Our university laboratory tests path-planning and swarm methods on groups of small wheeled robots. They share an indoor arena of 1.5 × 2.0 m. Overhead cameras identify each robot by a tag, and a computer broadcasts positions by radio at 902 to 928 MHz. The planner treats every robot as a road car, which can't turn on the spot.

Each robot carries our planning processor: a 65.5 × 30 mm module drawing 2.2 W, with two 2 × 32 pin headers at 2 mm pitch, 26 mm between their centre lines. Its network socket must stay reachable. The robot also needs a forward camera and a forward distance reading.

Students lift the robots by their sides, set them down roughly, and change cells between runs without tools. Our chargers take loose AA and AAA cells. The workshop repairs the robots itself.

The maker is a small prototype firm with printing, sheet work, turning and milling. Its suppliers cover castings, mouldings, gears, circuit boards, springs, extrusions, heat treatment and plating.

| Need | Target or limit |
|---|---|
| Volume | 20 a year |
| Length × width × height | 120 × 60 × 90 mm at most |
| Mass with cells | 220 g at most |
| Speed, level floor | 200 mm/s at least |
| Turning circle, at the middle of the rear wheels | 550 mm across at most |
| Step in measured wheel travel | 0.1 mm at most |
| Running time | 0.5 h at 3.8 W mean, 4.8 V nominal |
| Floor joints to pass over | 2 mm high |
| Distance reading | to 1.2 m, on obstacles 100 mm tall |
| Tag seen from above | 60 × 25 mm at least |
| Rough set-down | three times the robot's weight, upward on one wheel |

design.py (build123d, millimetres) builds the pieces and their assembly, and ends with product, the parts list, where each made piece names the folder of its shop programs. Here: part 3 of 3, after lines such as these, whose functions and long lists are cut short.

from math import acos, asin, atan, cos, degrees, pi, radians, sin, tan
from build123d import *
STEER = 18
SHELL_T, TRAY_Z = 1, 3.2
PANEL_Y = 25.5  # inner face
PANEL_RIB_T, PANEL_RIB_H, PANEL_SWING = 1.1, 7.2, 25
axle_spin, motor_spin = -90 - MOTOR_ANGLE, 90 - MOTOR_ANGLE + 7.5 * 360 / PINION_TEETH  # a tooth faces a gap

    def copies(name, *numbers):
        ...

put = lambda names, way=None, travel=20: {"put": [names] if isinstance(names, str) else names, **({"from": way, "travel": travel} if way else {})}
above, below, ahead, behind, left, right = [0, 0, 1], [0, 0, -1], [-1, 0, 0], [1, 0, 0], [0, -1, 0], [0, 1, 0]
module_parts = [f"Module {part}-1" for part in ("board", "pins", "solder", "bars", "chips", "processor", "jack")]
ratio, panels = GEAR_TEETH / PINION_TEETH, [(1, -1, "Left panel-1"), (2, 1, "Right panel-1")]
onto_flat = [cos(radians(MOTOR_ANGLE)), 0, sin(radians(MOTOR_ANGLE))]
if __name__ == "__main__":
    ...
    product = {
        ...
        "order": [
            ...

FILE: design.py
            {"group": "rear drive", "steps": [
                put("Rear carrier-1"),
                put(["Bearing outer ring-1", "Bearing inner ring-1"], left),
                put("Rear axle-1", right, 50),
                put(["Bearing outer ring-2", "Bearing inner ring-2"], right),
                put("Axle gear-1", right),
                put("Set screw-1", onto_flat, 10),
                {"group": "encoder", "steps": [put("Encoder hub-1"), put("Code wheel-1", right)]},
                put("@encoder", left),
                put("Set screw-2", onto_flat, 10),
            ]},
            put("@rear drive", below, 30),
            put(copies("Deck screw", 1, 2, 3), above),
            put(["Motor-1", "Motor shaft-1"], left, 45),
            put(copies("Motor screw", 1, 2), right),
            put("Pinion-1", right),
            put("Set screw-3", [-sin(radians(motor_spin)), 0, -cos(radians(motor_spin))], 10),
            put("Motor plug-1", above),
            put(["Servo case-1", "Servo case screws-1", "Servo output-1"], above, 30),
            put(copies("Deck screw", 4, 5), above, 25),
            put(copies("Servo nut", 1, 2), below),
            # Every pin of the front axle is pressed on the bench, over an anvil
            {"group": "front axle", "steps": [
                put("Front beam-1"),
                *[step for n, way, knuckle in ((1, left, "Left knuckle-1"), (2, right, "Right knuckle-1")) for step in (
                    {"group": f"steered wheel {n}", "steps": [
                        put(knuckle),
                        {"group": f"front wheel {n}", "steps": [put(f"Front rim-{n}"), put(f"Tyre-{n}", [-v for v in way], 10)]},
                        put(f"@front wheel {n}", way),
                        put(f"Stub axle-{n}", way),
                    ]},
                    put(f"@steered wheel {n}", above),
                    put(f"Kingpin-{n}", above))],
                put("Tie bar-1", above),
                put(copies("Link pin", 1, 2), above),
            ]},
            put("@front axle", below, 30),
            put(copies("Beam screw", 1, 2), above),
            {"group": "horn", "steps": [put("Servo horn-1"), put("Horn pin-1", above)]},
            put("@horn", below),
            *[step for n, way in ((1, left), (2, right)) for step in (
                {"group": f"rear wheel {n}", "steps": [put(f"Rear rim-{n}"), put(f"Tyre-{n + 2}", [-v for v in way], 10), put(f"Wheel hub-{n}", [-v for v in way], 15)]},
                put(f"@rear wheel {n}", way),
                put(f"Set screw-{n + 3}", onto_flat, 15))],
            {"group": "upper deck", "steps": [
                put("Upper board-1"),
                put("Radio module-2", below),
                put([*copies("Module socket", 1, 2), "Programming header-1", "Programming pins-1", "Debug header-1", "Debug pins-1", "Servo socket-1", "Sensor socket-1"], above),
                put([*copies("Deck socket", 1, 2), *copies("Deck socket tails", 1, 2)], below),
                {"group": "camera", "steps": [
                    put("Camera board-1"),
                    put(["Camera-1", "Camera window-1"], ahead),
                    put([*copies("Camera header", 1, 2), *copies("Camera header pins", 1, 2)], behind),
                ]},
                put("@camera", below),
            ]},
            put("@upper deck", above, 30),
            put(copies("Post", 1, 2, 3, 4), above),
            put(["Servo plug-1", "Sensor lead plug-1"], above),
            put(module_parts, above, 30),
            put(copies("Post", 5, 6, 7, 8), above),
            put(copies("Post", 9, 10, 11, 12), above),
            put("Roof-1", above),
            put(copies("Post screw", 5, 6), above),
            {"group": "range sensor", "steps": [
                put("Sensor bracket-1"),
                put(["Range sensor-1", "Sensor lenses-1", "Sensor board-1", "Sensor connector-1"], ahead),
                put(copies("Sensor screw", 1, 2), ahead, 30),
                put(copies("Sensor nut", 1, 2), behind),
            ]},
            put("@range sensor", ahead),
            {"put": copies("Cable tie", 1, 2), "in_place": "tied"},
            put("Tag plate-1", above),
            put(copies("Roof screw", 1, 2), above),
            put("Identity tag-1", above),
            put("Undertray-1", below),
            put(copies("Tray screw", 1, 2, 3), below),
            put(copies("Cell", 1, 2), left),
            put(copies("Cell", 3, 4), right),
            *[{**put(panel, [0, s, 0]), "turn": {"at": [0, s * (PANEL_Y + SHELL_T), TRAY_Z], "axis": [-s, 0, 0], "angle": PANEL_SWING}} for _, s, panel in panels],
        ],
        "show": [
            {"move": {"rear axle": 540}, "seconds": 1.2},
            {"move": {"steering": STEER, "rear axle": 900}, "seconds": 1.2},
            {"move": {"steering": -STEER, "rear axle": 1440}, "seconds": 1.6},
            {"move": {"steering": 0, "rear axle": 1620}, "seconds": 0.8},
            {"move": {"rear axle": 900}, "seconds": 1.4},
        ],
        "spec": {"size": [107, 53, 80], "grams": 185, "volts": 4.8, "watts": 3.8, "run_hours": 0.5},
    }
